We run a gait-rehabilitation service that visits patients at home, and we build and repair our own equipment. We need an unpowered exoskeleton for the right leg, worn from waist to calf, that helps weak walkers swing the leg.

1. Volume: five a year.
2. Wearers: 420 mm from hip axis to knee axis, waists of 850 to 1,050 mm, thighs up to 650 mm round, calves up to 460 mm.
3. Size: nothing more than 480 mm below the knee axis, and no more than 140 mm deep from its innermost face at the leg to its outermost point, belt and leg fastenings apart.
4. Mass: 3.5 kg at most, with everything that is worn.
5. Help at the hip from 15 degrees back to 45 forward. After carrying its own weight it gives at least 5 N m with the leg upright, and is no burden at 45. Our therapists must be able to change the level of help.
6. Freedom to climb stairs and sit: hip to 105 degrees forward, knee from straight to 95. The knee must not be driven past straight.
7. Proof loads: 15 N m at the hip, 6 N m at the knee.
8. Duty: an hour of level walking each working day, indoors and out, in damp air, at 5 to 35 °C. No charging.
9. It holds a standing pose by itself while it is put on or taken off. If whatever stores its energy breaks, nothing may fly off.
10. Leg fastenings use the 38 mm webbing and side-release buckles that we stock.
11. One technician adjusts and repairs it with hand tools.
12. Cost: about €2,500 each, including bought parts. The maker is a small machine and joinery shop; there is no money for moulds or dies, and one fitter assembles each unit.

**Design reasoning**

**What the leg asks of a spring**

Help is wanted over 60 degrees of hip swing, but sitting needs 105. The device also has to lift itself. With the lower leg plumb, I estimate its weight at 3.8 N m about the hip at 30 degrees forward and 5.4 at 45. The spring must therefore keep its pull as the thigh rises, and must not obstruct sitting.

A torsion spring round the hip would be compact. For 7.5 N m at 1,000 MPa it needs 4.2 mm wire. To fall only to 4.8 N m over 74 degrees it must be soft, about 2.1 N m per radian, so the fitter would wind it up by some 200 degrees. Every change of help would mean doing that again.

An extension spring on a single hip arm is easier to fit. But an arm that turns through 74 degrees loses 20% of its leverage at each end, even when centred (cos 37 = 0.80). If both ends of the spring sit on arms that turn half as far, a centred pair loses 5%. I take that layout, but time the arms off centre: with the leg back, where the spring pulls hardest, they have less leverage, which evens out the help.

**Halving the angle with gears**

A 30-tooth gear at the joint keeps the attitude of the pelvis. A 60-tooth gear on the thigh rolls round it and turns by half the swing. Two 20-tooth idlers turn a second 60-tooth gear the other way. Each large gear carries an arm, and the spring hangs between the arms. At module 2 the axles lie 90, 170, 210 and 290 mm from the joint, which fits a 420 mm thigh.

The thigh spring is 2.3 mm music wire, 16 mm across, with 69 coils. Upright it pulls 170 N at a mean lever of 43.4 mm: 7.4 N m. Each thigh arm has three seats for the spring pin, giving about 4.5, 7.4 or 11 N m upright.

At 15 N m the hip mesh carries 15,000 / 30 = 500 N. Over 14 mm of face that is 500 / (14 × 2 × 0.42), about 42 MPa in acetal. Acetal barely swells in damp air, where nylon would close the mesh. One 25-degree hob cuts all three sizes, so no mould is needed. Backlash is 0.5 mm. Warming by 15 °C takes about 0.14 mm of it; the spring's bowing of the link may take up to 0.3, to be tested.

**Helping the lower leg too**

The shank has the same train with a lighter spring. If its joint gear were fixed to the thigh, raising the thigh would alter the help even with the shank plumb. So a parallelogram of two 100 mm cranks and a 420 mm bar gives the knee gear the attitude of the pelvis.

The price is that the shank spring's torque comes back to the hip, and bends the knee in stance. I keep it small: 38 N × 45 mm = 1.7 N m. Its pull holds the bar in tension, so 30 × 4 mm acetal will do; pushed, that bar would bow at about 25 N.

**Sitting down**

The bar would strike the hip shaft at 57 degrees. Moving the cranks could cure that, but not the spring: at 105 degrees its pins would be 157 mm apart, and unstretched it spans 169. It would hang slack.

So the sprung range ends at 54 degrees. The hip shaft sits in a lever that turns in a bush in the drop plate, and the thigh spring holds this lever against a block. At 54 degrees the thigh takes lever, gear and crank along, freely, to 120. On the way back the lever lands on its block again. The bar stays 6 mm from the shaft: 100 sin 15° less 20.

A hardened pin in a polyurethane buffer ends the sprung hip range both ways. At the knee each millimetre that a buffer yields would let the leg nearly 2 degrees past straight, so that pin wears an aluminium sleeve of the same 14 mm. It lands harder, at both ends of the knee's travel.

**Links that one can lift**

The links are 9 mm birch plywood, 80 mm wide. Aluminium of equal bending stiffness would be about 4.6 mm thick and twice as heavy, 12.5 against 6.1 kg/m². Carbon-fibre plate would be lighter still, but would eat into the €2,500. Plywood is routed in the maker's own trade.

Wood settles under screws and dislikes point loads. Each thigh axle for a large gear therefore stands on a 46 mm hexagon, with a washer of the same width behind. I estimate its tilting load at 12 N m; to stay seated it needs 8 × 12 / 0.046 = 2.1 kN. Its M6 gives about 4 kN, or 2.7 MPa on the wood. The other six use M5 screws and smaller feet.

The thigh spring pulls up to 232 N some 42 mm outside the plate's middle. The thigh's cross piece therefore runs up the back of the plate as a 6 mm rib.

**Pivots and stacking**

At 54 degrees of flexion the bar is nearly in line with the crank. The knee's 6 N m then puts 6 / (0.1 × sin 15°) = 232 N into it, 50 mm outside the nearer hip bearing. With 20 mm between bearings that bearing takes 232 × 70 / 20 = 0.81 kN. A 6901 has a static rating of about 1.46 kN.

Shafts are 7075 aluminium, turned in one piece with the flange that drives the joint gear through two 5 mm pins. The bar runs outside the springs, so they can be changed without removing it. From knee pad to crank screw the stack is 126 mm.

**Holding on to the body**

A leather belt passes between the drop plate and an acetal frame. Four screws in sleeves go through its holes, so leather bears the torque without relying on friction: 15,000 / (4 × 50.8) = 74 N each, or 5 MPa. Holes every 24.5 mm set the waist size.

Plywood cross pieces have 50 × 7 mm slots for the stocked webbing. The calf straps carry spare length; the thigh strap has a 470 mm tail. Closed-cell foam pads lie against hip, thigh, knee and calf.

**Buying, building and parking**

Bearings, plain bushes, buckles, dowels, circlips, detent pins and screws are bought. There are no wires or hoses.

Housings and gears get their bearings on the bench. Housings, cross pieces and axles go on the plates, the shafts join the links, and straps are threaded while the plates are bare. Gears follow, timed by teeth, then cranks and bar. Springs go on last: the thigh's at its forward stop with a puller, the shank's by hand. Axle screws can be retightened from behind, through holes where a pad covers them.

For dressing, two detent pins lock joint gears and thigh to the drop plate and the shank in the standing pose. A slack cord through each spring holds the halves if it breaks.

**Check against the brief**

- Volume: met; nothing needs a mould or die.
- Wearers: met. The thigh length is fixed; waists of 830 to 1,130 mm and calves to 520 fit, and a 650 mm thigh uses 85 mm of the tail.
- Size: met, 430 mm below the knee and 126 mm deep.
- Mass: not shown yet. The estimate is 2.9 to 3.2 kg, without guards, hand screw and buckle covers. Work out their weight, then weigh the first one.
- Help upright: 7.4 − 1.7 = 5.7 N m in the middle seats, but gear friction and spring tolerance need take only 0.7 / 7.4 = 9% to spoil it. Not shown, then, until the shank spring is gone and the help is measured. The sprung range, 20 degrees back to 54 forward, covers the 15 to 45 asked.
- No burden at 45 degrees: missed in the middle seats, 5.4 − 1.7 − 5.4 = −1.7 N m. The outer seats give about +0.9. The shank spring must go, with its gears, cranks and bar: 5.4 − 5.4 = 0, before the weight saved. The lower leg then swings unaided. Still to be worked out are a knee shaft without a gear and a seat for the knee's parking pin, which now stands on that gear. Guards, hand screw, buckle covers and gear friction eat into that saving, so the balance at 45 degrees is to be measured.
- Adjustable help: three levels, but a change takes the spring and both thigh arms off with tools. That is technician's work, so missed for therapists: a hand screw, still to be worked out, must shift the spring pins between middle and outer seats.
- Freedom: range met, hip to 120 degrees, knee 0 to 110. The knee may still pass straight: the thigh's knee housing can turn by 0.1 / 21.5, or 0.3 degrees, in its screw holes. A dowel must fix it to the plate. The knee's sleeve meets its lug 30 mm from the axis, so 6 N m puts 6 / 0.030 = 200 N on 7 mm of face: about 230 MPa where they touch, half of what dents the lug. By estimate the stop yields 0.01 mm, or 0.02 degrees. How hard it lands is to be tested.
- Proof loads: to be tested. The wearer can push directly on the backward hip stop; 15 N m puts 15 / 0.030 = 500 N on its buffer.
- Duty: to be tested. By estimate the thigh spring has little fatigue margin in the outer seats, which are for level walking only. Patients must climb and sit at every level of help, so these seats need a spring with more margin, still to be worked out. Inspect springs yearly.
- Damp and warmth: to be tested. Music wire rusts and plywood swells; both need a coating, still to be chosen. No charging: met.
- Parking: provided for. Once someone has put the pins in, the pose holds with no hand on it: 11 N m at 21 mm from the hip axis puts 11 / 0.021 = 524 N on a pin that bears 12 kN in double shear, so 6 kN in single. Forgotten pins are dealt with below. Broken spring: provided for. Both are to be tested.
- Webbing: met, 38 mm straps in 50 mm slots, with three 38 mm side-release buckles.
- Hand tools: met, with a thin spanner, circlip pliers and the spring puller. Pressed-in bearings and pins would need a bench press, so the parts that hold them are stocked ready pressed and swapped whole. New pads lie with the drop plate and the shank's housing, which have screws under glued foam.
- Cost: not costed; parts and hours must be priced before release. Plywood links, hobbed acetal gears and standard bearings serve it.

Two weak spots stay open. There is no sideways hip hinge; whether one must be added is to be worked out. The arms give no neutral pose: the leg stores work going back and gets it back in the swing. Whether weak walkers can do that work is a question for the buyer, not yet answered.

Two others can hurt. The gears are open and can pinch: they need guards, which take up some of the weight saved. Their shape is still to be worked out, for the arms turn on the gears' faces and the springs swing just above. Parking depends on the pins going in before a buckle is opened; if forgotten, the spring throws the link. During walking the pins must therefore hold shut a cover over the belt buckle and another over the thigh buckle, so that whoever opens one has its pin in hand. How these covers hinge and take the pins is still to be worked out. The pin can still be laid aside; how often that happens is to be tested.

The model that follows doesn't have the hand screw, the guards, the knee housing's dowel, the buckle covers, the outer seats' new spring or the coatings, and it still carries the shank spring with its gears, cranks and bar. All of these hold up its release.

design.py (build123d, millimetres) builds the pieces and their assembly, and ends with product, the parts list, where each made piece names the folder of its shop programs. Its other words: bodies: what moves as one, the first standing still; joins: how the copies of a body hold; joints: a tree, each at 0 in the pose drawn; stops: copies that meet at the end of a range; loops: pins that close a linkage; couples: gears, screws, belts and cables; springs: their two ends; cables: drawn only; order: each copy with the way it comes from, and how far; show: about six seconds of the product at work; stands: false if it is held, hung or bolted down; mounted: what a wall, door or bench holds; along: threaded on before the wire is fixed; in_place: wound, tied or threaded where it sits; yearly: how many are made in a year; spec: the ratings, loads, sizes and flows of such a product. Part 1 of 2:

FILE: design.py
"""Passive lower-limb exoskeleton for the right leg: a gear-and-spring unit on thigh and shank, tied to the waist by a parallelogram."""

import math
from functools import cache

from build123d import *


# ---- Axes and pose. A link's x runs down the leg, its y forward, its z away from the wearer.
THIGH_L, SHANK_L = 420, 390  # hip to knee; knee to the centre of the round end: 850 from hip to tip
HIP_ANGLE, KNEE_ANGLE = 5, 20  # standing: thigh forward of plumb, knee bent
HIP_BACK, HIP_FORWARD = 20, 54  # the sprung range: with these cranks the long bar would meet the hip shaft at 57 and lie flat at 69
HIP_OVERRUN = 66  # beyond it the hip gear and its crank go along with the thigh, freely, to 120: for stairs and for sitting
KNEE_BEND = 110  # from straight
CRANK_ANGLE = 159  # from forward: both cranks point back and up
THIGH_ARM_ANGLES, SHANK_ARM_ANGLES = (-127, -44), (113, 64)  # from down the link, timed by whole teeth

# ---- Link plates and cross pieces, birch plywood
PLATE_W = 80
PLATE_T, CROSS_T = 9, 6
GAP = 2  # between pieces that swing past each other
THIGH_CROSS_L, THIGH_CROSS_W, THIGH_CROSS_AT = 118, 156, 249
SHANK_CROSS_L, SHANK_CROSS_W, SHANK_CROSS_AT = 240, 120, 190
CROSS_R = 3
RIB_AT, RIB_W, RIB_BLEND = 46, 72, 4  # the thigh's cross piece runs on up the back of its plate, which the spring would bow
THIGH_WINDOWS = [(56, 116, 48), (56, 232, 40), (258, 330, 56)]  # behind the plates, round the axles' washers: from, to, width
SHANK_WINDOWS = [(50, 110, 64), (120, 260, 64), (270, 330, 64)]
SHANK_POCKETS, POCKET_DEPTH = [(112, 150, 64), (230, 268, 64), (312, 414, 60)], 6  # in the back of the shank plate, between and below its axles, for lightness
WINDOW_R = 8
SLOT_L, SLOT_W, SLOT_R = 50, 7, 2  # for 38 mm webbing
THIGH_STRAP_AT, THIGH_SLOT_Y = 245, 64
SHANK_SLOT_AT, SHANK_SLOT_Y = (127, 253), 48
SHANK_STRAP_AT = (128, 252)  # each strap lies 1 off the middle of its slots, towards the other
PAD_T, PAD_R, PAD_HOLE = 10, 10, 8  # the holes let a key through to the screws
THIGH_PAD, SHANK_PAD = (THIGH_CROSS_L, 110), (SHANK_CROSS_L, 80)
WAIST_PAD_W, WAIST_PAD_NECK, HIP_PAD_W, HIP_PAD_DROP, HIP_PAD_HOLE = 120, 40, 72, 10, 34  # it covers drop plate and hip lever
KNEE_RING_BORE, KNEE_PAD_HOLE = 58, 18  # round the housing screws, and round the end washer

# ---- Gears: acetal, open and unguarded. A train carries only its spring's torque: 31 MPa at most in the teeth of the hip mesh, 42 at the proof load of 15 N m.
MODULE = 2
PRESSURE_ANGLE, ROOT_R = 25, 0.5  # for thick roots
THINNING = 0.25  # off each tooth: 0.5 of backlash as cut, of which the spring's pull takes up to 0.3 and warmth 0.1; the spring keeps the same flanks together
JOINT_TEETH, LARGE_TEETH, IDLER_TEETH = 30, 60, 20
GEAR_T, JOINT_GEAR_T = 14, 17
HUB_D, HUB_H = 24, 8
RECESS_D, DISC_T = 104, 2.5  # a large gear is hollowed from behind, to a rim of 1.2 tooth depths
BOSS_D, BOSS_T, BACK_HUB_D = 49, 8, 26  # what stays in that hollow, for the arm's screws and the rear bearing
JOINT_RECESS_D = 44  # a joint gear is hollowed over its housing's barrel
GEAR_L = GEAR_T + HUB_H
TRAIN = (LARGE_TEETH, IDLER_TEETH, IDLER_TEETH, LARGE_TEETH)
AXLE_AT = [MODULE * (JOINT_TEETH / 2 + sum(TRAIN[:k]) + TRAIN[k] / 2) for k in range(4)]
DRIVE_PIN_R, DRIVE_PIN_D, DRIVE_PIN_L = 11, 5, 12  # two ISO 8734 pins drive a joint gear: 19 MPa on their holes at 15 N m
DRIVE_PIN_SEAT = DRIVE_PIN_D - 0.02  # a press fit in the shaft's flange
DRIVE_PIN_ANGLE = 180 / JOINT_TEETH  # they stand in line with two tooth gaps
HIP_PIN_ANGLE, KNEE_PIN_ANGLE = 37, 173  # from forward

# ---- Spring arms, pins and springs
ARM_T, ARM_L, ARM_HUB_D = HUB_H, 75, 56
THIGH_ARM_W, THIGH_ARM_BLEND = 48, 25
THIGH_ARM_STEP = 65  # beyond this radius its back is cut away: with the knee well bent, the tip passes over the shank's upper gear
SHANK_ARM_W, SHANK_ARM_BLEND = 20, 4
THIGH_HOLES_AT, THIGH_ROW, SHANK_HOLES_AT = (31, 46, 61), 15, (35, 50, 65)
THIGH_SEATS, THIGH_BLANKS = ([(x, y) for x in THIGH_HOLES_AT] for y in (THIGH_ROW, -THIGH_ROW))  # the row that faces the other gear takes the spring pin
SHANK_SEATS, SHANK_BLANKS = [(x, 0) for x in SHANK_HOLES_AT[:2]], [(SHANK_HOLES_AT[2], 0)]
SEAT_D, BLANK_D = 8, 7  # the pin doesn't enter the holes that would overstretch its spring
ARM_BOLT_R, ARM_BOLTS, ARM_SCREW_L = 20, 6, 20  # M4, tapped in the large gears
THIGH_ARM_SCREWS, SHANK_ARM_SCREWS = (0, 180), (120, 240)  # the two holes in use
# A spring pin goes through its arm, and a screw from behind draws a washer onto its end, metal on metal (M4, 2 N m, threadlocker). The acetal has no thread and holds no preload:
# the pull pries with 3.1 N m at most, which hexagon and washer pass to the arm at 12 MPa. The arm comes off its gear to move the pin.
PIN_AF, PIN_HEX_H, PIN_D = 16, 2.5, 10
PIN_NECK_D, PIN_NECK_L, PIN_H = 7, 4, 13  # the spring's loop and the cord's eye lie on the greased neck, shut in by a washer wider than the loop
PIN_WASHER_D, PIN_WASHER_T, PIN_SINK, PIN_NIP = 13, 2.5, 3, 0.05  # sunk in the arm's back; the nip takes up the play
PIN_SHANK_L = ARM_T - PIN_SINK - PIN_NIP
# Long, soft springs of music wire keep their pull as the leg swings forward. At 0, 30 and 54 of hip flexion the thigh's gives 7.4, 6.2 and 4.8 N m in the middle seats,
# and 11.0, 9.4 and 7.1 in the outer ones: 232 N at most, 1210 MPa in its loops and 820 in its coils, where walking makes Goodman sums of 0.86 and 0.93 (middle seats: 0.70 and 0.76).
# The shank's works against it through the long bar and bends the knee in stance, so it is light: 1.7 N m at most, 50 N, 670 MPa in its loops.
# So timed, the arms give no neutral pose: the leg stores work as it goes back and gets it back in the swing.
SPRING_D = 16
THIGH_WIRE, SHANK_WIRE = 2.3, 1.6
THIGH_COILS, SHANK_COILS = 69, 84  # 178 and 153 over the loops: both stay taut in every pose
THIGH_TENSION, SHANK_TENSION = 52, 12  # initial tension, N
LOOP_BORE = PIN_NECK_D + 0.5
CORD_D = 1.5  # a braided cord runs slack through each spring from pin to pin, 290 long, and holds the halves if it breaks

# ---- Gear axles: each clamps the plywood between its hexagon and a thick washer of about that size
# The thigh's large gears tilt theirs with 12 N m at most: 2 kN keep the foot seated, and its M6 (4 N m) gives 4 kN, 2.7 MPa on the wood. The other six see 4.7 N m at most:
# 1 kN keeps them seated, and an M5 (2 N m) gives 2.2 kN, 3 MPa. So half of the preload may settle; the screws are retightened through the pads.
AXLE_D = 10
AXLE_DRAW = 2  # the pilot ends short of the washer, so that the screw still draws in thin or settled plywood
AXLE_PILOT_L = PLATE_T - AXLE_DRAW
# A foot: across the flats (a thin spanner holds it while screw or nut is turned), thickness at the root and at the corners, pilot, screw.
THIGH_FOOT, SHANK_FOOT, IDLER_FOOT = (46, 4, 2, 16, 6), (36, 4, 2, 10, 5), (30, 3, 2, 10, 5)
THIGH_WASHER, PLATE_WASHER = (46, 5, 6), (32, 4, 5)  # diameter, thickness, screw
CONE_FROM_D, WASHER_RIM = 16, 1.5  # feet and washers thin towards their rims
AXLE_POST_D = 12.5  # it touches a bearing's inner ring only
AXLE_THREAD_L, AXLE_RELIEF_D, AXLE_RELIEF_W = 9, 4.6, 1.5  # M6
AXLE_TAP_L, AXLE_DRILL_L = 12, 13.5
GEAR_BEARING = (AXLE_D, 19, 5)  # 6800: bore, outside, width
GEAR_BORE_D = 17
GEAR_BEARING_SEAT = GEAR_BEARING[1] - 0.08  # a press fit in acetal
GEAR_SPACER_L = GEAR_L - 2 * GEAR_BEARING[2]
COLLAR_T, COLLAR_PLAY = 2, 0.4  # a collar centres each spacer between its bearings until the shaft is in

# ---- Main pivots: two bearings 20 apart bear a tilt of 29 N m
PIVOT_BEARING, PIVOT_SPAN = (12, 24, 6), 20  # 6901
PIVOT_BEARING_SEAT, JOURNAL_D = PIVOT_BEARING[1] - 0.01, PIVOT_BEARING[0] - 0.01  # M7, g6
PIVOT_SPACER_L = PIVOT_SPAN - PIVOT_BEARING[2]
PLATE_BORE_D, HOUSING_BORE_D = 30, 22
FLANGE_D, FLANGE_T = 51, 8
BARREL_D, BARREL_L = PLATE_BORE_D - 0.3, PIVOT_SPAN + PIVOT_BEARING[2] - FLANGE_T  # the barrel locates it in the plate
HOUSING_BOLT_R, HOUSING_BOLTS, HOUSING_BOLT_HOLE = 21.5, 4, 4.2
SHOULDER_D, SHOULDER_L = 15.5, 1
END_WASHER_T = 4  # it bridges a shaft's end, and takes a countersunk head
SHAFT_FLANGE_D, SHAFT_FLANGE_T = 31, 5
SHAFT_D = 10
CRANK_SQUARE, HIP_SQUARE = 8, 10
SHAFT_TAP_L, SHAFT_DRILL_L = 12.5, 14.5  # M5 in both ends
CRANK_DRAW, STACK_DRAW = 0.3, 0.8  # shafts and axles end short, so that screw or nut clamps the hub or the inner rings

# ---- Parking
# In the standing pose a detent pin goes in beside each crank, through joint gear, thigh plate and housing: at the hip into the drop plate, at the knee into the shank's housing.
# The two pins lock both joints and both gear trains, whether the linkage is on or off. They go in before a buckle is opened or a crank pulled, and come out once all is buckled.
PARK_R, PARK_HOLE_D, HIP_PARK_ANGLE = 21, 5.15, 100  # from forward; 530 N on the hip's pin at most
PARK_PIN_D, PARK_GRIP, PARK_TIP = 5, 40, 6
PARK_BALL_D, PARK_BALL_OUT, PARK_SHOULDER, PARK_TAB = 2, 0.45, (8, 2), (8, 3)  # shoulder: across, high; tab: high, thick
PARK_EYE_D, PARK_EYE_Z, PARK_RING_D, PARK_WIRE = 2.4, 7.3, 22, 1.5
KNEE_PARK_ANGLE = HIP_PARK_ANGLE - HIP_PIN_ANGLE + KNEE_PIN_ANGLE  # both joint gears are alike
THIGH_PARKS = [a + 90 - HIP_ANGLE for a in (HIP_PARK_ANGLE, KNEE_PARK_ANGLE)]  # from down the thigh
STOW_AT, STOW_BEND_AT, STOW_LAP = 16, 9, 8  # meanwhile they lie in a webbing loop on the far side of the belt: from its middle to a pin and to a seam; the sewn ends

# ---- Stops: a hardened pin swings between two lugs of a thigh housing's flange, at the hip in a polyurethane buffer, at the knee in a metal sleeve, which doesn't yield at straight
STOP_R, STOP_D, STOP_STAND = 33, 8, GAP + FLANGE_T - 1
HIP_STOP_L, KNEE_STOP_L = 18, 24  # ISO 8734
STOP_SEAT_D = STOP_D - 0.03
BUFFER_D, BUFFER_BORE = 14, STOP_D - 0.2  # stretched over the pin
LUG_W, LUG_BLEND, LUG_HOLE = 14, 5, 7  # the holes are for lightness
LUG_CLEAR = math.degrees(math.asin((LUG_W + BUFFER_D) / 2 / STOP_R))  # from a lug to the pin whose buffer or sleeve touches it
HIP_GAP, KNEE_GAP = HIP_BACK + HIP_FORWARD + 2 * LUG_CLEAR, KNEE_BEND + 2 * LUG_CLEAR
LUGS = (0, HIP_GAP, -KNEE_GAP)  # every housing has the hip's gap and the knee's; the lug between them has the seat of the knee's pin
KNEE_STOP_ANGLE = THIGH_PARKS[1] - 360 + (KNEE_ANGLE + KNEE_BEND + LUG_CLEAR) / 2  # that pin, from down the shank: so placed that one parking hole serves both knee housings
HOUSING_ANGLES = (HIP_BACK + LUG_CLEAR, KNEE_STOP_ANGLE - KNEE_BEND - LUG_CLEAR, KNEE_STOP_ANGLE)  # at the hip, at the thigh's knee, on the shank
HOUSING_PARKS = [turn - park for turn, park in zip(HOUSING_ANGLES, THIGH_PARKS)]  # the thigh's housings are turned over

# ---- Hip overrun
# The hip shaft sits in a lever, which carries the hip's stop pin and turns in a bush in the drop plate. The thigh spring's reaction keeps its rear horn on the drop plate's block.
# At the forward stop the thigh takes the lever along, off the block, and sets it down again on the way back. So that stop bears only the springs (6 N m at most, 3 MPa on the buffer),
# never the wearer, and the long bar stays 6 from the shaft. The front horn ends the overrun, metal on metal: 50 N m would be 36 MPa on the block and 170 in the horn.
LEVER_T, LEVER_HUB_D, LEVER_ARM_W, LEVER_WAIST = 8, 30, 16, 22  # the waist: where the arm of the stop pin begins
HORN_W, HORN_FOOT, HORN_TOP, HORN_TIP_R, LEVER_BLEND = 9, 8, 28, 1, 3.5
BLOCK_FROM, BLOCK_TO = 16, 29  # above the hip axis
HIP_BUSH, HIP_BUSH_FLANGE = (20, 23, 7), (30, 1.5)  # bore, outside, length; across, thick
LEVER_BOSS_D, LEVER_JOURNAL_D = LEVER_HUB_D - 1, HIP_BUSH[0] - 0.05
THRUST_WASHER, LEVER_PLAY = (20.2, 30, 1), 0.1

# ---- Parallelogram
CRANK_L, CRANK_W, CRANK_T = 100, 26, 8
CRANK_HUB_L, CRANK_HUB_W, CRANK_HUB_T = 22, 18, 5  # sunk in the crank's back
CRANK_POCKET_AT, CRANK_POCKET_L, CRANK_POCKET_W = 63, 52, 16  # as deep, for lightness
BAR_W, BAR_T = 30, 4  # the shank's spring keeps the bar in tension
BAR_PIN_D, BAR_PIN_HEAD_D, BAR_PIN_HEAD_H, BAR_PIN_TIP = 6, 10, 2, 1.5
BAR_BUSH_D, BAR_BUSH_FLANGE_D, BAR_BUSH_FLANGE_T = 8, 12, 1
BAR_PLAY, SHIM_T = 0.25, 0.5

# ---- Waist bracket and belt
FRAME_W, FRAME_H, FRAME_BAR, FRAME_AT = 108, 100, 10, 80  # its centre above the hip
FRAME_R, FRAME_INNER_R, FRAME_EDGE = 10, 5, 1
FRAME_T, FRAME_TAP_L, FRAME_DRILL_L = 12, 6.8, 7.4  # M3 from behind
FRAME_SCREW = (0, FRAME_AT - (FRAME_H - FRAME_BAR) / 2)  # into the lower bar
FRAME_GROOVE_W, FRAME_GROOVE_DEPTH = 6, 9  # in the back of the upper and the lower bar, for lightness
FRAME_GROOVES = [(0, 1, 90), (-25, -1, 40), (25, -1, 40)]  # middle, bar, length
DROP_W = 30
DROP_T, DROP_EYE_D, DROP_R = 6, 40, 3
BLOCK_TOP = DROP_T + FRAME_T
WING_H, WING_BLEND = 48, 7  # behind the belt the drop plate reaches out under the frame's side bars
WING_WINDOWS, WING_WINDOW_H = [(-29.5, 29), (0, 16), (29.5, 29)], 36  # middle, width
BELT_W, BELT_BACK_W, BELT_T, BELT_AT = 60, 140, 3, 90
DROP_TOP = BELT_AT + WING_H / 2
BELT_R, BELT_FLAT = 54, FRAME_W / 2 + 1  # the waist's outline: the curves beside the bracket, and half the flat under it
BELT_FAR_R, BELT_SPAN = 78, 140  # the far side's curves, the flats at front and back
BELT_LAP = 35  # sewn behind the buckle
BELT_SLOPE_L = 62  # along which it widens to the back
BELT_HOLE_D, BELT_HOLE_PITCH, BELT_ROW = 6, (FRAME_W - FRAME_BAR) / 4, 13.5
BELT_HOLES, BELT_TIP_ANGLE = range(-3, 16), 80  # pitches from the drop plate, for waists of 830 to 1130; the tail ends on the far front curve
BELT_SCREWS = [(x * BELT_HOLE_PITCH, BELT_AT + y * BELT_ROW) for y in (1, -1) for x in (2, -2)]  # M3 from behind: they draw the side bars onto the belt
BELT_GRIP, BELT_WAY = BELT_T - 0.5, BELT_W + 0.2  # depth and width of the belt's way across the back of the frame
SLEEVE_D = BELT_HOLE_D - 0.1  # a sleeve on each of those screws sets the squeeze and fills its hole: 5 MPa on the leather at 15 N m, without friction
SEAM_D, SEAM_INSET, SEAM_AT = 1, 4, (range(-478, -57, 12), range(-42, 43, 12), range(57, 76, 9), range(124, 400, 12))
BUCKLE_ANGLE, BUCKLE_LEAN, BUCKLE_L, BUCKLE_W = 34, 33, 40, 68  # where its roller lies on the front curve, and how it leans in; sizes between the bars' centres
BUCKLE_WIRE, ROLLER_D, PRONG_D = 6, 7.5, 3
PRONG_SLOT_W, PRONG_SLOT_OVER = 5, 5  # the slots reach past the fold on both sides

# ---- Leg straps
WEB_W, WEB_T = 38, 1.5
THIGH_LOOP_R, SHANK_LOOP_R = 90, 56
THIGH_CLASP_ANGLE, SHANK_CLASP_ANGLE = 68, 65  # where the buckles lie, from the front towards the inner side
LAP_ANGLE = 102  # how far the sewn end reaches round the leg
SPARE_FROM, SPARE_TO, SPARE_FOLD_R = -45, 85, 8  # a shank strap's spare length, for calves to 520, is laid back over its buckle
TAIL_AT, TAIL_L, TAIL_TURN, FOLD_R = 114, 470, 99, 2  # the thigh strap's long tail folds over and hangs
CLASP_W, CLASP_H, CLASP_SOCKET, CLASP_PLUG = 43.5, 8.5, 41, 22  # side-release buckle for 38 mm webbing
CLASP_BAR, CLASP_SLOT, CLASP_WALL, CLASP_MOUTH = 4, 4, 1.5, 7.5

HIP_HEIGHT = THIGH_L * math.cos(math.radians(HIP_ANGLE)) + SHANK_L * math.cos(math.radians(KNEE_ANGLE - HIP_ANGLE)) + PLATE_W / 2  # the shank's tip is at z = 0

# ---- Layers, outward from the back of the thigh plate
INNER_Z = -FLANGE_T - GAP  # the face of the drop plate, and of the shank's housing
SHANK_Z = INNER_Z - FLANGE_T - PLATE_T
DROP_Z = INNER_Z - BLOCK_TOP
LEVER_Z, LEVER_HUB_Z = INNER_Z - LEVER_T, DROP_Z + DROP_T + HIP_BUSH_FLANGE[1]
HIP_BACK_Z = DROP_Z - THRUST_WASHER[2] - LEVER_PLAY
KNEE_BACK_Z = INNER_Z - FLANGE_T - BARREL_L
GEAR_Z = PLATE_T + 5  # over the housing screws and the axles' hexagons
SHAFT_FLANGE_Z = BARREL_L + SHOULDER_L
CRANK_Z = 68  # the linkage passes outside the springs
BAR_Z = CRANK_Z - BAR_PLAY - BAR_BUSH_FLANGE_T - BAR_T
BAR_CLIP_Z = BAR_Z - BAR_PLAY - SHIM_T
ARM_Z = GEAR_Z + GEAR_T
THIGH_STAND, SHANK_STAND = GEAR_Z - PLATE_T, GEAR_Z - SHANK_Z - PLATE_T  # plate to gear

# ---- Fits and standard parts
CHAMFER, LEAD_IN = 0.5, 0.3
RUN, SLIP, PRESS = 0.03, 0.1, 0.06  # clearance of a running and of a located shaft; interference
CLEAR = {3: 3.4, 4: 4.5, 5: 5.5, 6: 6.6}
PITCH = {3: 0.5, 4: 0.7, 5: 0.8, 6: 1}
SINK = 2.24  # ISO 10642: head over thread diameter
BUTTON = {4: (7.6, 2.2, 2.5), 5: (9.5, 2.75, 3)}  # ISO 7380: head, height, socket
FLANGE_NUT = {6: (10, 6, 14.2, 1.1)}  # DIN 6923: flats, height, flange, its edge
WASHER_M4 = (4.3, 9, 0.8)  # ISO 7089: bore, outside, thickness
HOUSING_WASHER, KEEPER_WASHER = (4.3, 12, 1), (4.3, 16, 1.2)
GEAR_CLIP, BAR_CLIP = (9.6, 1, 3.3, 1.8), (5.7, 0.7, 2.7, 1.3)  # DIN 471: groove, thickness, lug, back
CLIP_PLAY = 0.1

UP = (Align.CENTER, Align.CENTER, Align.MIN)


def polar(r, angle, centre=(0, 0)):
    return (centre[0] + r * math.cos(math.radians(angle)), centre[1] + r * math.sin(math.radians(angle)))


def turned(*outline):
    """A solid of revolution about z from (diameter, z) corners; a third number chamfers that corner."""
    with BuildPart() as body:
        with BuildSketch(Plane.XZ) as half:
            Polygon(*[(c[0] / 2, c[1]) for c in outline], align=None)
            for d, z, size in (c for c in outline if len(c) == 3):
                chamfer(half.vertices().sort_by_distance((d / 2, z, 0))[0], size)
        revolve(axis=Axis.Z)
    return body.part


def tapped_hole(d, tap_l, drill_l):
    """The room of a blind thread, down from z = 0: the thread at its major diameter, then the tap drill and its point."""
    core = d - PITCH[d]
    return turned((0, 0), (d, 0), (d, -tap_l), (core, -tap_l), (core, -drill_l), (0, -drill_l - 0.3 * core))


def hexagon_bar(flats, outline):
    """An outline turned from hexagon bar, whose flats face +y and -y."""
    with BuildPart() as body:
        add(turned(*outline))
        with BuildSketch():
            RegularPolygon(flats / 2, 6, major_radius=False)
        extrude(amount=max(abs(c[1]) for c in outline), both=True, mode=Mode.INTERSECT)
    return body.part


def over_corners(flats):
    return flats / math.cos(math.radians(30)) + 1


def ring(bore, d, length):
    with BuildPart() as body:
        with BuildSketch():
            Circle(d / 2)
            Circle(bore / 2, mode=Mode.SUBTRACT)
        extrude(amount=length)
    return body.part


def rims(part, d):
    """The round edges of that diameter, from below."""
    return part.edges().filter_by(GeomType.CIRCLE).filter_by(lambda e: e.is_closed and abs(2 * e.radius - d) < 0.01).sort_by(Axis.Z)


# ======== Links
def housing_bolts(turn=0, centre=(0, 0)):
    return [polar(HOUSING_BOLT_R, turn + k * 360 / HOUSING_BOLTS, centre) for k in range(HOUSING_BOLTS)]


def link_plate(length, pivots, feet):
    """pivots: where each housing sits, and how it is turned; feet: those of its four axles."""
    with BuildPart() as plate:
        with BuildSketch():
            with Locations((length / 2, 0)):
                SlotCenterToCenter(length, PLATE_W)
        extrude(amount=PLATE_T)
        for x, turn in pivots:
            with Locations((x, 0)):
                Hole(PLATE_BORE_D / 2)
            with Locations(*housing_bolts(turn, (x, 0))):
                Hole(HOUSING_BOLT_HOLE / 2)
        for x, (*_, pilot, _) in zip(AXLE_AT, feet):
            with Locations((x, 0)):
                Hole(pilot / 2)
    return plate.part


THIGH_PIVOTS, SHANK_PIVOTS = [(0, HOUSING_ANGLES[0]), (THIGH_L, HOUSING_ANGLES[1])], [(0, HOUSING_ANGLES[2])]
THIGH_FEET, SHANK_FEET = ((foot, IDLER_FOOT, IDLER_FOOT, foot) for foot in (THIGH_FOOT, SHANK_FOOT))
THIGH_PARK_HOLES = [polar(PARK_R, angle, (x, 0)) for angle, (x, _) in zip(THIGH_PARKS, THIGH_PIVOTS)]


def make_thigh_plate():
    with BuildPart() as plate:
        add(link_plate(THIGH_L, THIGH_PIVOTS, THIGH_FEET))
        with Locations(*THIGH_PARK_HOLES):
            Hole(PARK_HOLE_D / 2)
    return plate.part


def openings(sizes):
    with BuildSketch() as outlines:
        for start, end, wide in sizes:
            with Locations(((start + end) / 2, 0)):
                RectangleRounded(end - start, wide, WINDOW_R)
    return outlines.sketch


def make_shank_plate():
    with BuildPart() as plate:
        add(link_plate(SHANK_L, SHANK_PIVOTS, SHANK_FEET))
        extrude(openings(SHANK_POCKETS), POCKET_DEPTH, mode=Mode.SUBTRACT)
        with Locations(polar(STOP_R, KNEE_STOP_ANGLE)):
            Hole((STOP_D + SLIP) / 2)  # steadies the stop pin's tail
    return plate.part


def cross_piece(at, length, width, straps, slot_y, windows, rib=False):
    with BuildPart() as cross:
        with BuildSketch() as outline:
            with Locations((at, 0)):
                RectangleRounded(length, width, CROSS_R)
            if rib:
                with Locations((RIB_AT, 0)):
                    RectangleRounded(at - RIB_AT, RIB_W, CROSS_R, align=(Align.MIN, Align.CENTER))
                fillet(outline.vertices().filter_by(lambda v: abs(v.X - at + length / 2) < 0.01 and abs(v.Y) < PLATE_W / 2), RIB_BLEND)
            with Locations(*[(x, y) for x in straps for y in (slot_y, -slot_y)]):
                RectangleRounded(SLOT_L, SLOT_W, SLOT_R, mode=Mode.SUBTRACT)
            add(openings(windows), mode=Mode.SUBTRACT)
        extrude(amount=CROSS_T)
    return cross.part


def make_thigh_cross_piece():
    return cross_piece(THIGH_CROSS_AT, THIGH_CROSS_L, THIGH_CROSS_W, [THIGH_STRAP_AT], THIGH_SLOT_Y, THIGH_WINDOWS, rib=True)


def make_shank_cross_piece():
    return cross_piece(SHANK_CROSS_AT, SHANK_CROSS_L, SHANK_CROSS_W, SHANK_SLOT_AT, SHANK_SLOT_Y, SHANK_WINDOWS)


def pad(at, size, holes):
    with BuildPart() as foam:
        with BuildSketch():
            with Locations((at, 0)):
                RectangleRounded(*size, PAD_R)
            with Locations(*[(x, 0) for x in holes]):
                Circle(PAD_HOLE / 2, mode=Mode.SUBTRACT)
        extrude(amount=PAD_T)
    return foam.part


def make_thigh_pad():
    return pad(THIGH_CROSS_AT, THIGH_PAD, AXLE_AT[2:])


def make_shank_pad():
    return pad(SHANK_CROSS_AT, SHANK_PAD, AXLE_AT)


def make_waist_pad():
    with BuildPart() as foam:
        with BuildSketch():
            RectangleRounded(WAIST_PAD_NECK, DROP_TOP, PAD_R / 2, align=(Align.CENTER, Align.MIN))
            with Locations((0, BELT_AT)):
                RectangleRounded(WAIST_PAD_W, BELT_W, PAD_R)
            with Locations((0, -HIP_PAD_DROP / 2)):
                SlotCenterToCenter(HIP_PAD_DROP, HIP_PAD_W, rotation=90)
            Circle(HIP_PAD_HOLE / 2, mode=Mode.SUBTRACT)
            with Locations(*BELT_SCREWS):
                Circle(PAD_HOLE / 2, mode=Mode.SUBTRACT)
        extrude(amount=PAD_T)
    return foam.part


def make_knee_ring():
    """It carries the knee pad clear of the housing's barrel and screws."""
    return ring(KNEE_RING_BORE, PLATE_W, PAD_T)


def make_knee_pad():
    return ring(KNEE_PAD_HOLE, PLATE_W, PAD_T)


# ======== Waist bracket: x forward, y up, the hip axis at the origin
def make_waist_frame():
    with BuildPart() as frame:
        with BuildSketch():
            with Locations((0, FRAME_AT)):
                RectangleRounded(FRAME_W, FRAME_H, FRAME_R)
                RectangleRounded(FRAME_W - 2 * FRAME_BAR, FRAME_H - 2 * FRAME_BAR, FRAME_INNER_R, mode=Mode.SUBTRACT)
        extrude(amount=FRAME_T)
        chamfer(frame.edges().group_by(Axis.Z)[-1], FRAME_EDGE)
        with Locations((0, BELT_AT)):
            Box(FRAME_W, BELT_WAY, BELT_GRIP, align=UP, mode=Mode.SUBTRACT)
        with BuildSketch():
            for x, bar, length in FRAME_GROOVES:
                with Locations((x, FRAME_AT + bar * (FRAME_H - FRAME_BAR) / 2)):
                    SlotOverall(length, FRAME_GROOVE_W)
        extrude(amount=FRAME_GROOVE_DEPTH, mode=Mode.SUBTRACT)
        with Locations(*[Pos(x, y, z) * Rot(180, 0, 0) for screws, z in (([FRAME_SCREW], 0), (BELT_SCREWS, BELT_GRIP)) for x, y in screws]):
            add(tapped_hole(3, FRAME_TAP_L, FRAME_DRILL_L), mode=Mode.SUBTRACT)
    return frame.part


def make_drop_plate():
    with BuildPart() as plate:
        with BuildSketch() as outline:
            Circle(DROP_EYE_D / 2)
            Rectangle(DROP_W, BELT_AT, align=(Align.CENTER, Align.MIN))
            with Locations((0, BELT_AT)):
                RectangleRounded(FRAME_W, WING_H, DROP_R)
            fillet(outline.vertices().filter_by(lambda v: abs(abs(v.X) - DROP_W / 2) < 0.01), WING_BLEND)
            Circle(HIP_BUSH[1] / 2, mode=Mode.SUBTRACT)
            for x, wide in WING_WINDOWS:
                with Locations((x, BELT_AT)):
                    RectangleRounded(wide, WING_WINDOW_H, WING_BLEND, mode=Mode.SUBTRACT)
        extrude(amount=DROP_T)
        with BuildSketch(Plane.XY.offset(DROP_T)) as block:  # the hip lever's horns land on its flanks
            with Locations((0, BLOCK_FROM)):
                Rectangle(DROP_W, BLOCK_TO - BLOCK_FROM, align=(Align.CENTER, Align.MIN))
            fillet(block.vertices().group_by(Axis.Y)[0], LEVER_BLEND)
        extrude(amount=FRAME_T)
        chamfer(rims(plate, HIP_BUSH[1])[-1], CHAMFER)
        with Locations(polar(PARK_R, HIP_PARK_ANGLE) + (BLOCK_TOP,)):
            CounterSinkHole(PARK_HOLE_D / 2, PARK_HOLE_D / 2 + CHAMFER, BLOCK_TOP, 90)
        with Locations(*[Pos(x, y) * Rot(180, 0, 0) for x, y in [FRAME_SCREW, *BELT_SCREWS]]):
            CounterSinkHole(CLEAR[3] / 2, SINK * 3 / 2, DROP_T, 90)
    return plate.part


def make_hip_lever():
    """As it lies on its seat; z is the layer. The front horn is the rear one's mirror image, turned back by the overrun."""
    hub_r, flank, arm = LEVER_HUB_D / 2, DROP_W / 2, LEVER_ARM_W / 2
    horn = [(flank, hub_r, LEVER_BLEND), (flank, HORN_TOP, HORN_TIP_R), (flank + HORN_W, HORN_TOP, LEVER_BLEND), (flank + HORN_W, HORN_FOOT, LEVER_BLEND)]
    rear = [(-x, y, r) for x, y, r in horn]
    front = [(*polar(math.hypot(x, y), math.degrees(math.atan2(y, x)) - HIP_OVERRUN), r) for x, y, r in horn]
    crown = (*polar(hub_r / math.cos(math.radians(HIP_OVERRUN / 2)), 90 - HIP_OVERRUN / 2), hub_r)
    corners = [crown, *rear, (-arm, -LEVER_WAIST, LEVER_BLEND), (-arm, -STOP_R, 0), (arm, -STOP_R, 0), (arm, -LEVER_WAIST, LEVER_BLEND), *reversed(front)]
    with BuildPart() as lever:
        with BuildSketch(Plane.XY.offset(LEVER_Z)) as outline:
            Polygon(*[c[:2] for c in corners], align=None)
            for x, y, r in (c for c in corners if c[2]):
                fillet(outline.vertices().sort_by_distance((x, y, 0))[0], r)
            with Locations((0, -STOP_R)):
                Circle(arm)
                Circle(STOP_SEAT_D / 2, mode=Mode.SUBTRACT)
        extrude(amount=LEVER_T)
        add(turned((0, LEVER_Z), (LEVER_BOSS_D, LEVER_Z), (LEVER_BOSS_D, LEVER_HUB_Z), (LEVER_JOURNAL_D, LEVER_HUB_Z), (LEVER_JOURNAL_D, HIP_BACK_Z, CHAMFER), (0, HIP_BACK_Z)))
        with BuildSketch(Plane.XY.offset(HIP_BACK_Z)):
            Rectangle(HIP_SQUARE, HIP_SQUARE, rotation=CRANK_ANGLE)
        extrude(amount=INNER_Z - HIP_BACK_Z, mode=Mode.SUBTRACT)
        with Locations((0, 0, INNER_Z)):
            CounterSinkHole(HIP_SQUARE / 2 - 1, PIVOT_BEARING[0] / 2, LEVER_T, 90)  # lead-in for the shaft
    return lever.part


def make_belt_sleeve():
    return ring(CLEAR[3], SLEEVE_D, BELT_GRIP)


# ======== Main pivots
def make_pivot_housing():
    """The flange stands on z = 0 and the barrel points down. A 6901 bearing goes in from each end, against the middle shoulder."""
    seat, wide = PIVOT_BEARING_SEAT, PIVOT_BEARING[2]
    with BuildPart() as housing:
        with BuildSketch() as flange:
            Circle(FLANGE_D / 2)
            for angle in LUGS:
                SlotCenterPoint(polar(STOP_R / 2, angle), polar(STOP_R, angle), LUG_W)
            fillet(flange.vertices().filter_by(lambda v: math.hypot(v.X, v.Y) < FLANGE_D / 2 + 0.01), LUG_BLEND)
        extrude(amount=FLANGE_T)
        add(turned((0, 0), (BARREL_D, 0), (BARREL_D, -BARREL_L, CHAMFER), (0, -BARREL_L)))
        with Locations(Pos(0, 0, FLANGE_T), Pos(0, 0, -BARREL_L) * Rot(180, 0, 0)):
            CounterBoreHole(HOUSING_BORE_D / 2, seat / 2, wide, PIVOT_SPAN)
        mouths = rims(housing, seat)
        chamfer([mouths[0], mouths[-1]], CHAMFER)
        with Locations(*housing_bolts()):
            Hole(4 / 2)  # M4
        with Locations(polar(STOP_R, LUGS[0])):
            Hole(STOP_SEAT_D / 2)
        with Locations(*[polar(STOP_R, angle) for angle in LUGS[1:]]):
            Hole(LUG_HOLE / 2)
        with Locations(*[polar(PARK_R, angle) + (FLANGE_T,) for angle in HOUSING_PARKS]):
            CounterSinkHole(PARK_HOLE_D / 2, PARK_HOLE_D / 2 + CHAMFER, FLANGE_T, 90)
    return housing.part


def make_stop_buffer():
    return ring(BUFFER_BORE, BUFFER_D, STOP_STAND)


def make_knee_stop_sleeve():
    """As large as a buffer, and pressed onto the knee's stop pin."""
    return ring(STOP_SEAT_D, BUFFER_D, STOP_STAND)


SHAFT_TOP = CRANK_Z + CRANK_HUB_T - CRANK_DRAW
HIP_SHAFT_END, KNEE_SHAFT_END = HIP_BACK_Z + STACK_DRAW, KNEE_BACK_Z + STACK_DRAW
HIP_SQUARE_TOP = INNER_Z + CHAMFER  # clear of the hip lever's face
GEAR_SEAT_Z, GEAR_CLIP_Z = SHAFT_FLANGE_Z + SHAFT_FLANGE_T, GEAR_Z + JOINT_GEAR_T


def shaft_outline(end):
    stem, groove_top = SHAFT_D - RUN, GEAR_CLIP_Z + GEAR_CLIP[1] + CLIP_PLAY
    return [(0, SHAFT_TOP), (stem, SHAFT_TOP, CHAMFER), (stem, groove_top), (GEAR_CLIP[0], groove_top), (GEAR_CLIP[0], GEAR_CLIP_Z), (stem, GEAR_CLIP_Z),
            (stem, GEAR_SEAT_Z), (SHAFT_FLANGE_D, GEAR_SEAT_Z, CHAMFER), (SHAFT_FLANGE_D, SHAFT_FLANGE_Z), (SHOULDER_D, SHAFT_FLANGE_Z), (SHOULDER_D, BARREL_L),
            (JOURNAL_D, BARREL_L), (JOURNAL_D, end, CHAMFER), (0, end)]


def square_end(flats):
    """What is milled off a shaft to leave a square."""
    with BuildSketch() as waste:
        Circle(flats)
        Rectangle(flats - RUN, flats - RUN, mode=Mode.SUBTRACT)
    return waste.sketch


def shaft(end, pin_angle):
    """x points along its crank; z is the layer."""
    with BuildPart() as body:
        add(turned(*shaft_outline(end)))
        extrude(Pos(0, 0, CRANK_Z) * square_end(CRANK_SQUARE), CRANK_HUB_T, mode=Mode.SUBTRACT)
        with Locations((0, 0, GEAR_SEAT_Z)):
            with PolarLocations(DRIVE_PIN_R, 2, pin_angle - CRANK_ANGLE):
                Hole(DRIVE_PIN_SEAT / 2, SHAFT_FLANGE_T)
        with Locations(Pos(0, 0, SHAFT_TOP), Pos(0, 0, end) * Rot(180, 0, 0)):
            add(tapped_hole(5, SHAFT_TAP_L, SHAFT_DRILL_L), mode=Mode.SUBTRACT)
    return body.part


def make_hip_shaft():
    with BuildPart() as body:
        add(shaft(HIP_SHAFT_END, HIP_PIN_ANGLE))
        extrude(Pos(0, 0, HIP_BACK_Z) * square_end(HIP_SQUARE), HIP_SQUARE_TOP - HIP_BACK_Z, mode=Mode.SUBTRACT)
    return body.part


def make_knee_shaft():
    return shaft(KNEE_SHAFT_END, KNEE_PIN_ANGLE)


def spacer_outline(bore, d, length, room=None):
    """With a lead-in at each end. room: the bore in which its collar centres it."""
    low, high = (length - COLLAR_T) / 2, (length + COLLAR_T) / 2
    collar = [(d, high), (room - COLLAR_PLAY, high), (room - COLLAR_PLAY, low), (d, low)] if room else []
    return [(bore, length, LEAD_IN), (d, length), *collar, (d, 0), (bore, 0, LEAD_IN)]


PIVOT_SPACER = spacer_outline(PIVOT_BEARING[0] + SLIP, SHOULDER_D, PIVOT_SPACER_L, HOUSING_BORE_D)
JOINT_SPACER = spacer_outline(PIVOT_BEARING[0] + SLIP, SHOULDER_D, GAP)
GEAR_SPACER = spacer_outline(AXLE_D + SLIP, AXLE_POST_D, GEAR_SPACER_L, GEAR_BORE_D)


def make_pivot_spacer():
    return turned(*PIVOT_SPACER)


def make_joint_spacer():
    """It is slid onto a shaft in the open, and keeps the two sides of a joint apart."""
    return turned(*JOINT_SPACER)


def make_gear_spacer():
    return turned(*GEAR_SPACER)


def sunk_washer(d, thickness, screw, rim=None):
    """For a countersunk head. rim: the thickness to which it thins."""
    top = [(d, rim), (CONE_FROM_D, thickness)] if rim else [(d, thickness)]
    with BuildPart() as washer:
        add(turned((0, 0), (d, 0), *top, (0, thickness)))
        with Locations((0, 0, thickness)):
            CounterSinkHole(CLEAR[screw] / 2, SINK * screw / 2, thickness, 90)
    return washer.part


def make_end_washer():
    return sunk_washer(SHOULDER_D, END_WASHER_T, 5)


# ======== Gear trains
def tip_d(teeth):
    return MODULE * (teeth + 2)


def toothed(teeth):
    """A spur gear's outline, with a tooth on +x."""
    pitch_r, pressure = MODULE * teeth / 2, math.radians(PRESSURE_ANGLE)
    base_r, tip_r, root_r = pitch_r * math.cos(pressure), tip_d(teeth) / 2, pitch_r - 1.25 * MODULE
    foot_r, step = max(base_r, root_r + ROOT_R), 360 / teeth

    def half(r):
        roll = math.acos(base_r / r)
        return math.degrees((math.pi * MODULE / 2 - THINNING) / (2 * pitch_r) + math.tan(pressure) - pressure - math.tan(roll) + roll)

    floor = half(foot_r) + math.degrees(ROOT_R / root_r)
    with BuildSketch() as outline:
        with BuildLine():
            for a in (k * step for k in range(teeth)):
                for side in (1, -1):
                    ThreePointArc(*[polar(r, a + side * half(r)) for r in (foot_r, pitch_r, tip_r)])
                    RadiusArc(polar(foot_r, a + side * half(foot_r)), polar(root_r, a + side * floor), side * (foot_r - root_r))
                Line(polar(tip_r, a - half(tip_r)), polar(tip_r, a + half(tip_r)))
                Line(polar(root_r, a + floor), polar(root_r, a + step - floor))
        make_face()
    return outline.sketch


GEAR_PARK_HOLE = polar(PARK_R, HIP_PARK_ANGLE - HIP_PIN_ANGLE + DRIVE_PIN_ANGLE)


def make_joint_gear():
    with BuildPart() as gear:
        extrude(toothed(JOINT_TEETH), JOINT_GEAR_T, dir=(0, 0, 1))
        with Locations(Rot(180, 0, 0)):
            CounterBoreHole(SHAFT_D / 2, SHAFT_FLANGE_D / 2 + SLIP, GEAR_SEAT_Z - GEAR_Z)  # takes the shaft's flange
        Cylinder(JOINT_RECESS_D / 2, SHAFT_FLANGE_Z - GEAR_Z, align=UP, mode=Mode.SUBTRACT)
        chamfer(rims(gear, SHAFT_D)[0], CHAMFER)
        with PolarLocations(DRIVE_PIN_R, 2, DRIVE_PIN_ANGLE):
            Hole((DRIVE_PIN_D + SLIP) / 2)
        with Locations(GEAR_PARK_HOLE):
            Hole(PARK_HOLE_D / 2)
    return gear.part


def hubbed_gear(teeth, hub_d):
    """A 6800 bearing goes in from each end, against the middle shoulder."""
    seat, wide = GEAR_BEARING_SEAT, GEAR_BEARING[2]
    with BuildPart() as gear:
        extrude(toothed(teeth), GEAR_T, dir=(0, 0, 1))
        Cylinder(hub_d / 2, GEAR_L, align=UP)
        chamfer(gear.edges().group_by(Axis.Z)[-1], CHAMFER)
        with Locations(Pos(0, 0, GEAR_L), Rot(180, 0, 0)):
            CounterBoreHole(GEAR_BORE_D / 2, seat / 2, wide, GEAR_L / 2)
        mouths = rims(gear, seat)
        chamfer([mouths[0], mouths[-1]], CHAMFER)
    return gear.part


def make_large_gear():
    with BuildPart() as gear:
        add(hubbed_gear(LARGE_TEETH, HUB_D - SLIP))  # the hub is the arm's pilot
        add(ring(BOSS_D, RECESS_D, GEAR_T - DISC_T), mode=Mode.SUBTRACT)
        add(ring(BACK_HUB_D, RECESS_D, GEAR_T - BOSS_T), mode=Mode.SUBTRACT)
        with PolarLocations(ARM_BOLT_R, ARM_BOLTS):
            Hole(4 / 2)  # M4
    return gear.part


def make_idler():
    return hubbed_gear(IDLER_TEETH, HUB_D)


def axle_outline(stand, foot):
    """The foot stands on the plate at z = 0; the gear runs from z = stand."""
    flats, root, rim, pilot, _ = foot
    journal, end, corners = AXLE_D - RUN, stand + GEAR_L - STACK_DRAW, over_corners(flats)
    return [(0, end + AXLE_THREAD_L), (6, end + AXLE_THREAD_L, 0.7), (6, end + AXLE_RELIEF_W), (AXLE_RELIEF_D, end + AXLE_RELIEF_W), (AXLE_RELIEF_D, end),
            (journal, end, CHAMFER), (journal, stand), (AXLE_POST_D, stand), (AXLE_POST_D, root), (CONE_FROM_D, root),
            (corners, rim), (corners, 0), (pilot - SLIP, 0), (pilot - SLIP, -AXLE_PILOT_L, CHAMFER), (0, -AXLE_PILOT_L)]


def axle(stand, foot):
    flats, *_, screw = foot
    with BuildPart() as body:
        add(hexagon_bar(flats, axle_outline(stand, foot)))
        with Locations(Pos(0, 0, -AXLE_PILOT_L) * Rot(180, 0, 0)):
            add(tapped_hole(screw, AXLE_TAP_L, AXLE_DRILL_L), mode=Mode.SUBTRACT)
    return body.part


def make_thigh_axle():
    return axle(THIGH_STAND, THIGH_FOOT)


def make_shank_axle():
    return axle(SHANK_STAND, SHANK_FOOT)


def make_thigh_idler_axle():
    return axle(THIGH_STAND, IDLER_FOOT)


def make_shank_idler_axle():
    return axle(SHANK_STAND, IDLER_FOOT)


def make_thigh_washer():
    return sunk_washer(*THIGH_WASHER, WASHER_RIM)


def make_plate_washer():
    """Behind the other six axles, and on the end of the hip shaft."""
    return sunk_washer(*PLATE_WASHER, WASHER_RIM)


# ======== Spring arms and springs
def arm(width, blend, seats, blanks):
    with BuildPart() as body:
        with BuildSketch() as outline:
            Circle(ARM_HUB_D / 2)
            Rectangle(ARM_L, width, align=(Align.MIN, Align.CENTER))
            corners = outline.vertices().filter_by(lambda v: abs(abs(v.Y) - width / 2) < 0.01).group_by(Axis.X)
            fillet(corners[0], blend)
            fillet(outline.vertices().group_by(Axis.X)[-1], 1)
            Circle(HUB_D / 2, mode=Mode.SUBTRACT)
            with PolarLocations(ARM_BOLT_R, ARM_BOLTS):
                Circle(CLEAR[4] / 2, mode=Mode.SUBTRACT)
            with Locations(*blanks):
                Circle(BLANK_D / 2, mode=Mode.SUBTRACT)
        extrude(amount=ARM_T)
        with Locations(*[Pos(x, y) * Rot(180, 0, 0) for x, y in seats]):
            CounterBoreHole(SEAT_D / 2, PIN_WASHER_D / 2 + SLIP, PIN_SINK)
        chamfer(rims(body, HUB_D)[0], CHAMFER)
    return body.part


def make_thigh_arm():
    with BuildPart() as body:
        add(arm(THIGH_ARM_W, THIGH_ARM_BLEND, THIGH_SEATS, THIGH_BLANKS))
        add(ring(2 * THIGH_ARM_STEP, 3 * ARM_L, GAP), mode=Mode.SUBTRACT)
    return body.part


def make_lower_thigh_arm():
    with BuildPart() as body:
        add(make_thigh_arm())
        mirror(about=Plane.XZ, mode=Mode.REPLACE)
    return body.part


def make_shank_arm():
    return arm(SHANK_ARM_W, SHANK_ARM_BLEND, SHANK_SEATS, SHANK_BLANKS)


def spring_pin_outline():
    """The hexagon stands on the arm at z = 0."""
    shoulder, corners, shank = PIN_H - PIN_NECK_L, over_corners(PIN_AF), SEAT_D - RUN
    return [(0, PIN_H), (PIN_NECK_D, PIN_H), (PIN_NECK_D, shoulder), (PIN_D, shoulder), (PIN_D, PIN_HEX_H), (corners, PIN_HEX_H), (corners, 0),
            (shank, 0), (shank, -PIN_SHANK_L, LEAD_IN), (0, -PIN_SHANK_L)]


def make_spring_pin():
    with BuildPart() as pin:
        add(hexagon_bar(PIN_AF, spring_pin_outline()))
        Hole(4 / 2)  # M4, for a screw from each end
    return pin.part


def make_spring_pin_washer():
    return sunk_washer(PIN_WASHER_D, PIN_WASHER_T, 4)


# Where the arms and their spring pins lie on a link. The pins stand in the middle holes, on the side of the other gear.
THIGH_ARMS = [Pos(x, 0) * Rot(0, 0, a) for x, a in zip(AXLE_AT[::3], THIGH_ARM_ANGLES)]
SHANK_ARMS = [Pos(x, 0) * Rot(0, 0, a) for x, a in zip(AXLE_AT[::3], SHANK_ARM_ANGLES)]
THIGH_PINS = [place * Pos(THIGH_HOLES_AT[1], y) for place, y in zip(THIGH_ARMS, (THIGH_ROW, -THIGH_ROW))]
SHANK_PINS = [place * Pos(SHANK_HOLES_AT[1], 0) for place in SHANK_ARMS]
THIGH_SPRING_L = (THIGH_PINS[1].position - THIGH_PINS[0].position).length + PIN_NECK_D + THIGH_WIRE
SHANK_SPRING_L = (SHANK_PINS[1].position - SHANK_PINS[0].position).length + PIN_NECK_D + SHANK_WIRE


def make_thigh_spring():
    return ring(SPRING_D - 2 * THIGH_WIRE, SPRING_D, THIGH_SPRING_L)

def make_shank_spring():
    return ring(SPRING_D - 2 * SHANK_WIRE, SPRING_D, SHANK_SPRING_L)


# ======== Parallelogram
def make_crank():
    with BuildPart() as crank:
        with BuildSketch():
            with Locations((CRANK_L / 2, 0)):
                SlotCenterToCenter(CRANK_L, CRANK_W)
            Circle(CLEAR[5] / 2, mode=Mode.SUBTRACT)
            with Locations((CRANK_L, 0)):
                Circle(BAR_PIN_D / 2, mode=Mode.SUBTRACT)
        extrude(amount=CRANK_T)
        with BuildSketch():
            with Locations((CRANK_HUB_L / 2, 0)):
                SlotCenterToCenter(CRANK_HUB_L, CRANK_HUB_W)
            with Locations((CRANK_POCKET_AT, 0)):
                SlotOverall(CRANK_POCKET_L, CRANK_POCKET_W)
        extrude(amount=CRANK_HUB_T, mode=Mode.SUBTRACT)
    return crank.part


def make_crank_hub():
    with BuildPart() as hub:
        with BuildSketch():
            with Locations((CRANK_HUB_L / 2, 0)):
                SlotCenterToCenter(CRANK_HUB_L, CRANK_HUB_W - SLIP / 2)
        extrude(amount=CRANK_HUB_T)
        chamfer(hub.edges().group_by(Axis.Z)[-1], CHAMFER)
        Box(CRANK_SQUARE, CRANK_SQUARE, CRANK_HUB_T, align=UP, mode=Mode.SUBTRACT)
    return hub.part


def make_long_bar():
    with BuildPart() as bar:
        with BuildSketch():
            with Locations((THIGH_L / 2, 0)):
                SlotCenterToCenter(THIGH_L, BAR_W)
            with Locations((0, 0), (THIGH_L, 0)):
                Circle(BAR_BUSH_D / 2, mode=Mode.SUBTRACT)
        extrude(amount=BAR_T)
    return bar.part


def bar_pin_outline():
    """The head stands on the crank at z = 0. The pin is tight in the crank and runs in the bar's bush."""
    tight, running, groove = BAR_PIN_D + PRESS, BAR_PIN_D - RUN, BAR_CLIP_Z - CRANK_Z - CRANK_T
    low = groove - BAR_CLIP[1] - CLIP_PLAY
    return [(0, low - BAR_PIN_TIP), (running, low - BAR_PIN_TIP, CHAMFER), (running, low), (BAR_CLIP[0], low), (BAR_CLIP[0], groove), (running, groove),
            (running, 1 - CRANK_T), (tight, 1.5 - CRANK_T), (tight, 0), (BAR_PIN_HEAD_D, 0), (BAR_PIN_HEAD_D, BAR_PIN_HEAD_H, CHAMFER), (0, BAR_PIN_HEAD_H)]


def make_bar_pin():
    return turned(*bar_pin_outline())


# ======== Belt and straps: x forward, y towards the wearer, z up
def runs(path):
    """The straights (start, end, heading) of a band that wraps the circles (x, y, r) in turn; r > 0 turns left, r = 0 is an end."""
    out = []
    for (x0, y0, r0), (x1, y1, r1) in zip(path, path[1:]):
        heading = math.degrees(math.atan2(y1 - y0, x1 - x0) - math.asin((r1 - r0) / math.hypot(x1 - x0, y1 - y0)))
        out.append((polar(r0, heading - 90, (x0, y0)), polar(r1, heading - 90, (x1, y1)), heading))
    return out


def bends(path):
    """The signed angle through which the band wraps each circle."""
    headings = [run[2] for run in runs(path)]
    return [math.copysign((b - a) * math.copysign(1, c[2]) % 360, c[2]) for a, b, c in zip(headings, headings[1:], path[1:])]


def band(path, thickness):
    """The band seen from above."""
    straights = runs(path)
    with BuildSketch() as plan:
        with BuildLine():
            for side in (thickness / 2, -thickness / 2):
                for start, end, heading in straights:
                    Line(polar(side, heading + 90, start), polar(side, heading + 90, end))
                for (x, y, r), (_, _, heading), angle in zip(path[1:], straights, bends(path)):
                    ThreePointArc(*[polar(r - side, heading - 90 + share * angle, (x, y)) for share in (0, 0.5, 1)])
            for point, heading in ((straights[0][0], straights[0][2]), straights[-1][1:]):
                Line(polar(thickness / 2, heading + 90, point), polar(thickness / 2, heading - 90, point))
        make_face()
    return plan.sketch


def on(place, x, y, r):
    return (*tuple((place * Pos(x, y)).position)[:2], r)


BELT_NEAR_Y, BELT_FAR_X = BELT_R - BELT_T / 2, BELT_FLAT + BELT_R - BELT_FAR_R
BELT_CURVES = [(BELT_FAR_X, BELT_NEAR_Y + BELT_SPAN, BELT_FAR_R), (-BELT_FAR_X, BELT_NEAR_Y + BELT_SPAN, BELT_FAR_R), (-BELT_FLAT, BELT_NEAR_Y, BELT_R), (BELT_FLAT, BELT_NEAR_Y, BELT_R)]
BELT_LOOP_R, BELT_ROLLER_R = 1.5 * BELT_T, (ROLLER_D + BELT_T) / 2 + 0.2  # round the heel bar and the roller
ROLLER_AT = polar(BELT_R + BELT_ROLLER_R, BUCKLE_ANGLE - 90, BELT_CURVES[3])
BUCKLE = Pos(*ROLLER_AT) * Rot(0, 0, BUCKLE_ANGLE + BUCKLE_LEAN)  # x from the roller to the heel bar


def belt_path():
    """From the sewn end round the heel bar, round the waist, through the bracket, up through the buckle and across the front to the tip."""
    far, front, over = BELT_CURVES[0][:2], BELT_CURVES[3][:2], BELT_T + 0.2
    lap, tip = front[0] + BELT_R - BELT_T - 0.1, polar(BELT_T, BELT_TIP_ANGLE + 90, polar(BELT_FAR_R + over, BELT_TIP_ANGLE, far))
    return [(lap, front[1] + BELT_LAP, 0), (lap - 3 * BELT_T, front[1] + 4 * BELT_T, -3 * BELT_T), on(BUCKLE, BUCKLE_L, 0, BELT_LOOP_R), (*front, BELT_R), *BELT_CURVES,
            (*polar(BELT_R + BELT_ROLLER_R + 0.3, BUCKLE_ANGLE - 90 + 2, front), -BELT_ROLLER_R), on(BUCKLE, 20, -7, 8), (*front, BELT_R + over), (*far, BELT_FAR_R + over), (*tip, 0)]


def along(path, run, distance):
    """Place and heading at a distance along the band from the middle of one of its straights."""
    straights, angles, k = runs(path), bends(path), 0
    lengths = [math.dist(a, b) for a, b, _ in straights]
    arcs = [abs(math.radians(a) * c[2]) for a, c in zip(angles, path[1:])] + [math.inf]
    left = distance + sum(lengths[:run]) + sum(arcs[:run]) + lengths[run] / 2
    while left > lengths[k] + arcs[k]:
        left, k = left - lengths[k] - arcs[k], k + 1
    start, _, heading = straights[k]
    if left <= lengths[k]:
        return polar(left, heading, start), heading
    heading += math.degrees((left - lengths[k]) / path[k + 1][2])
    return polar(path[k + 1][2], heading - 90, path[k + 1][:2]), heading


BELT_HIP_RUN = 6  # the straight that lies on the drop plate


def make_belt():
    path, top = belt_path(), BELT_BACK_W / 2 + 1
    (left, right), reach = BELT_CURVES[1:3], 3 * BELT_FAR_R
    turns = [way * math.degrees(BELT_SLOPE_L / curve[2]) for curve, way in ((left, -1), (right, 1))]
    with BuildPart() as waste:  # what is cut off the upper edge: all but the back and its two slopes
        with BuildSketch(Plane.XY.offset(BELT_W / 2)):
            Circle(2 * reach)
            Polygon(right[:2], left[:2], polar(reach, 180 + turns[0], left), polar(reach, 180 + turns[1], right), align=None, mode=Mode.SUBTRACT)
        extrude(amount=top - BELT_W / 2)
    slopes = []
    for (x, y, r), turn in zip((left, right), turns):
        with BuildPart() as slope:
            for share in (0, 0.25, 0.5, 0.75, 1):
                low = BELT_BACK_W / 2 - share * (BELT_BACK_W - BELT_W) / 2
                with BuildSketch(Plane(Pos(x, y) * Rot(0, 0, 180 + share * turn) * Rot(90, 0, 0))):
                    with Locations((r, low)):
                        Rectangle(4 * BELT_T, BELT_BACK_W / 2, align=(Align.CENTER, Align.MIN))
            loft()
        slopes.append(slope.part)
    with BuildPart() as belt:
        extrude(band(path, BELT_T), BELT_BACK_W / 2, both=True)
        for cutter in (waste.part, *slopes):
            add(cutter, mode=Mode.SUBTRACT)
            add(cutter.mirror(Plane.XY), mode=Mode.SUBTRACT)
        spots = [along(path, BELT_HIP_RUN, k * BELT_HOLE_PITCH) for k in BELT_HOLES]
        with Locations(*[Pos(*at, z) * Rot(0, 0, heading) * Rot(90, 0, 0) for at, heading in spots for z in (BELT_ROW, -BELT_ROW)]):
            Cylinder(BELT_HOLE_D / 2, BELT_T + 0.3, mode=Mode.SUBTRACT)
        (_, fold_in, into), (fold_out, _, onward) = runs(path)[1:3]
        fold = [(*polar(-PRONG_SLOT_OVER, into, fold_in), 0), path[2], (*polar(PRONG_SLOT_OVER, onward, fold_out), 0)]
        for z in (BELT_ROW, -BELT_ROW):
            extrude(Pos(0, 0, z) * band(fold, BELT_T + 0.2), PRONG_SLOT_W / 2, both=True, mode=Mode.SUBTRACT)  # for the prongs' eyes
    return belt.part
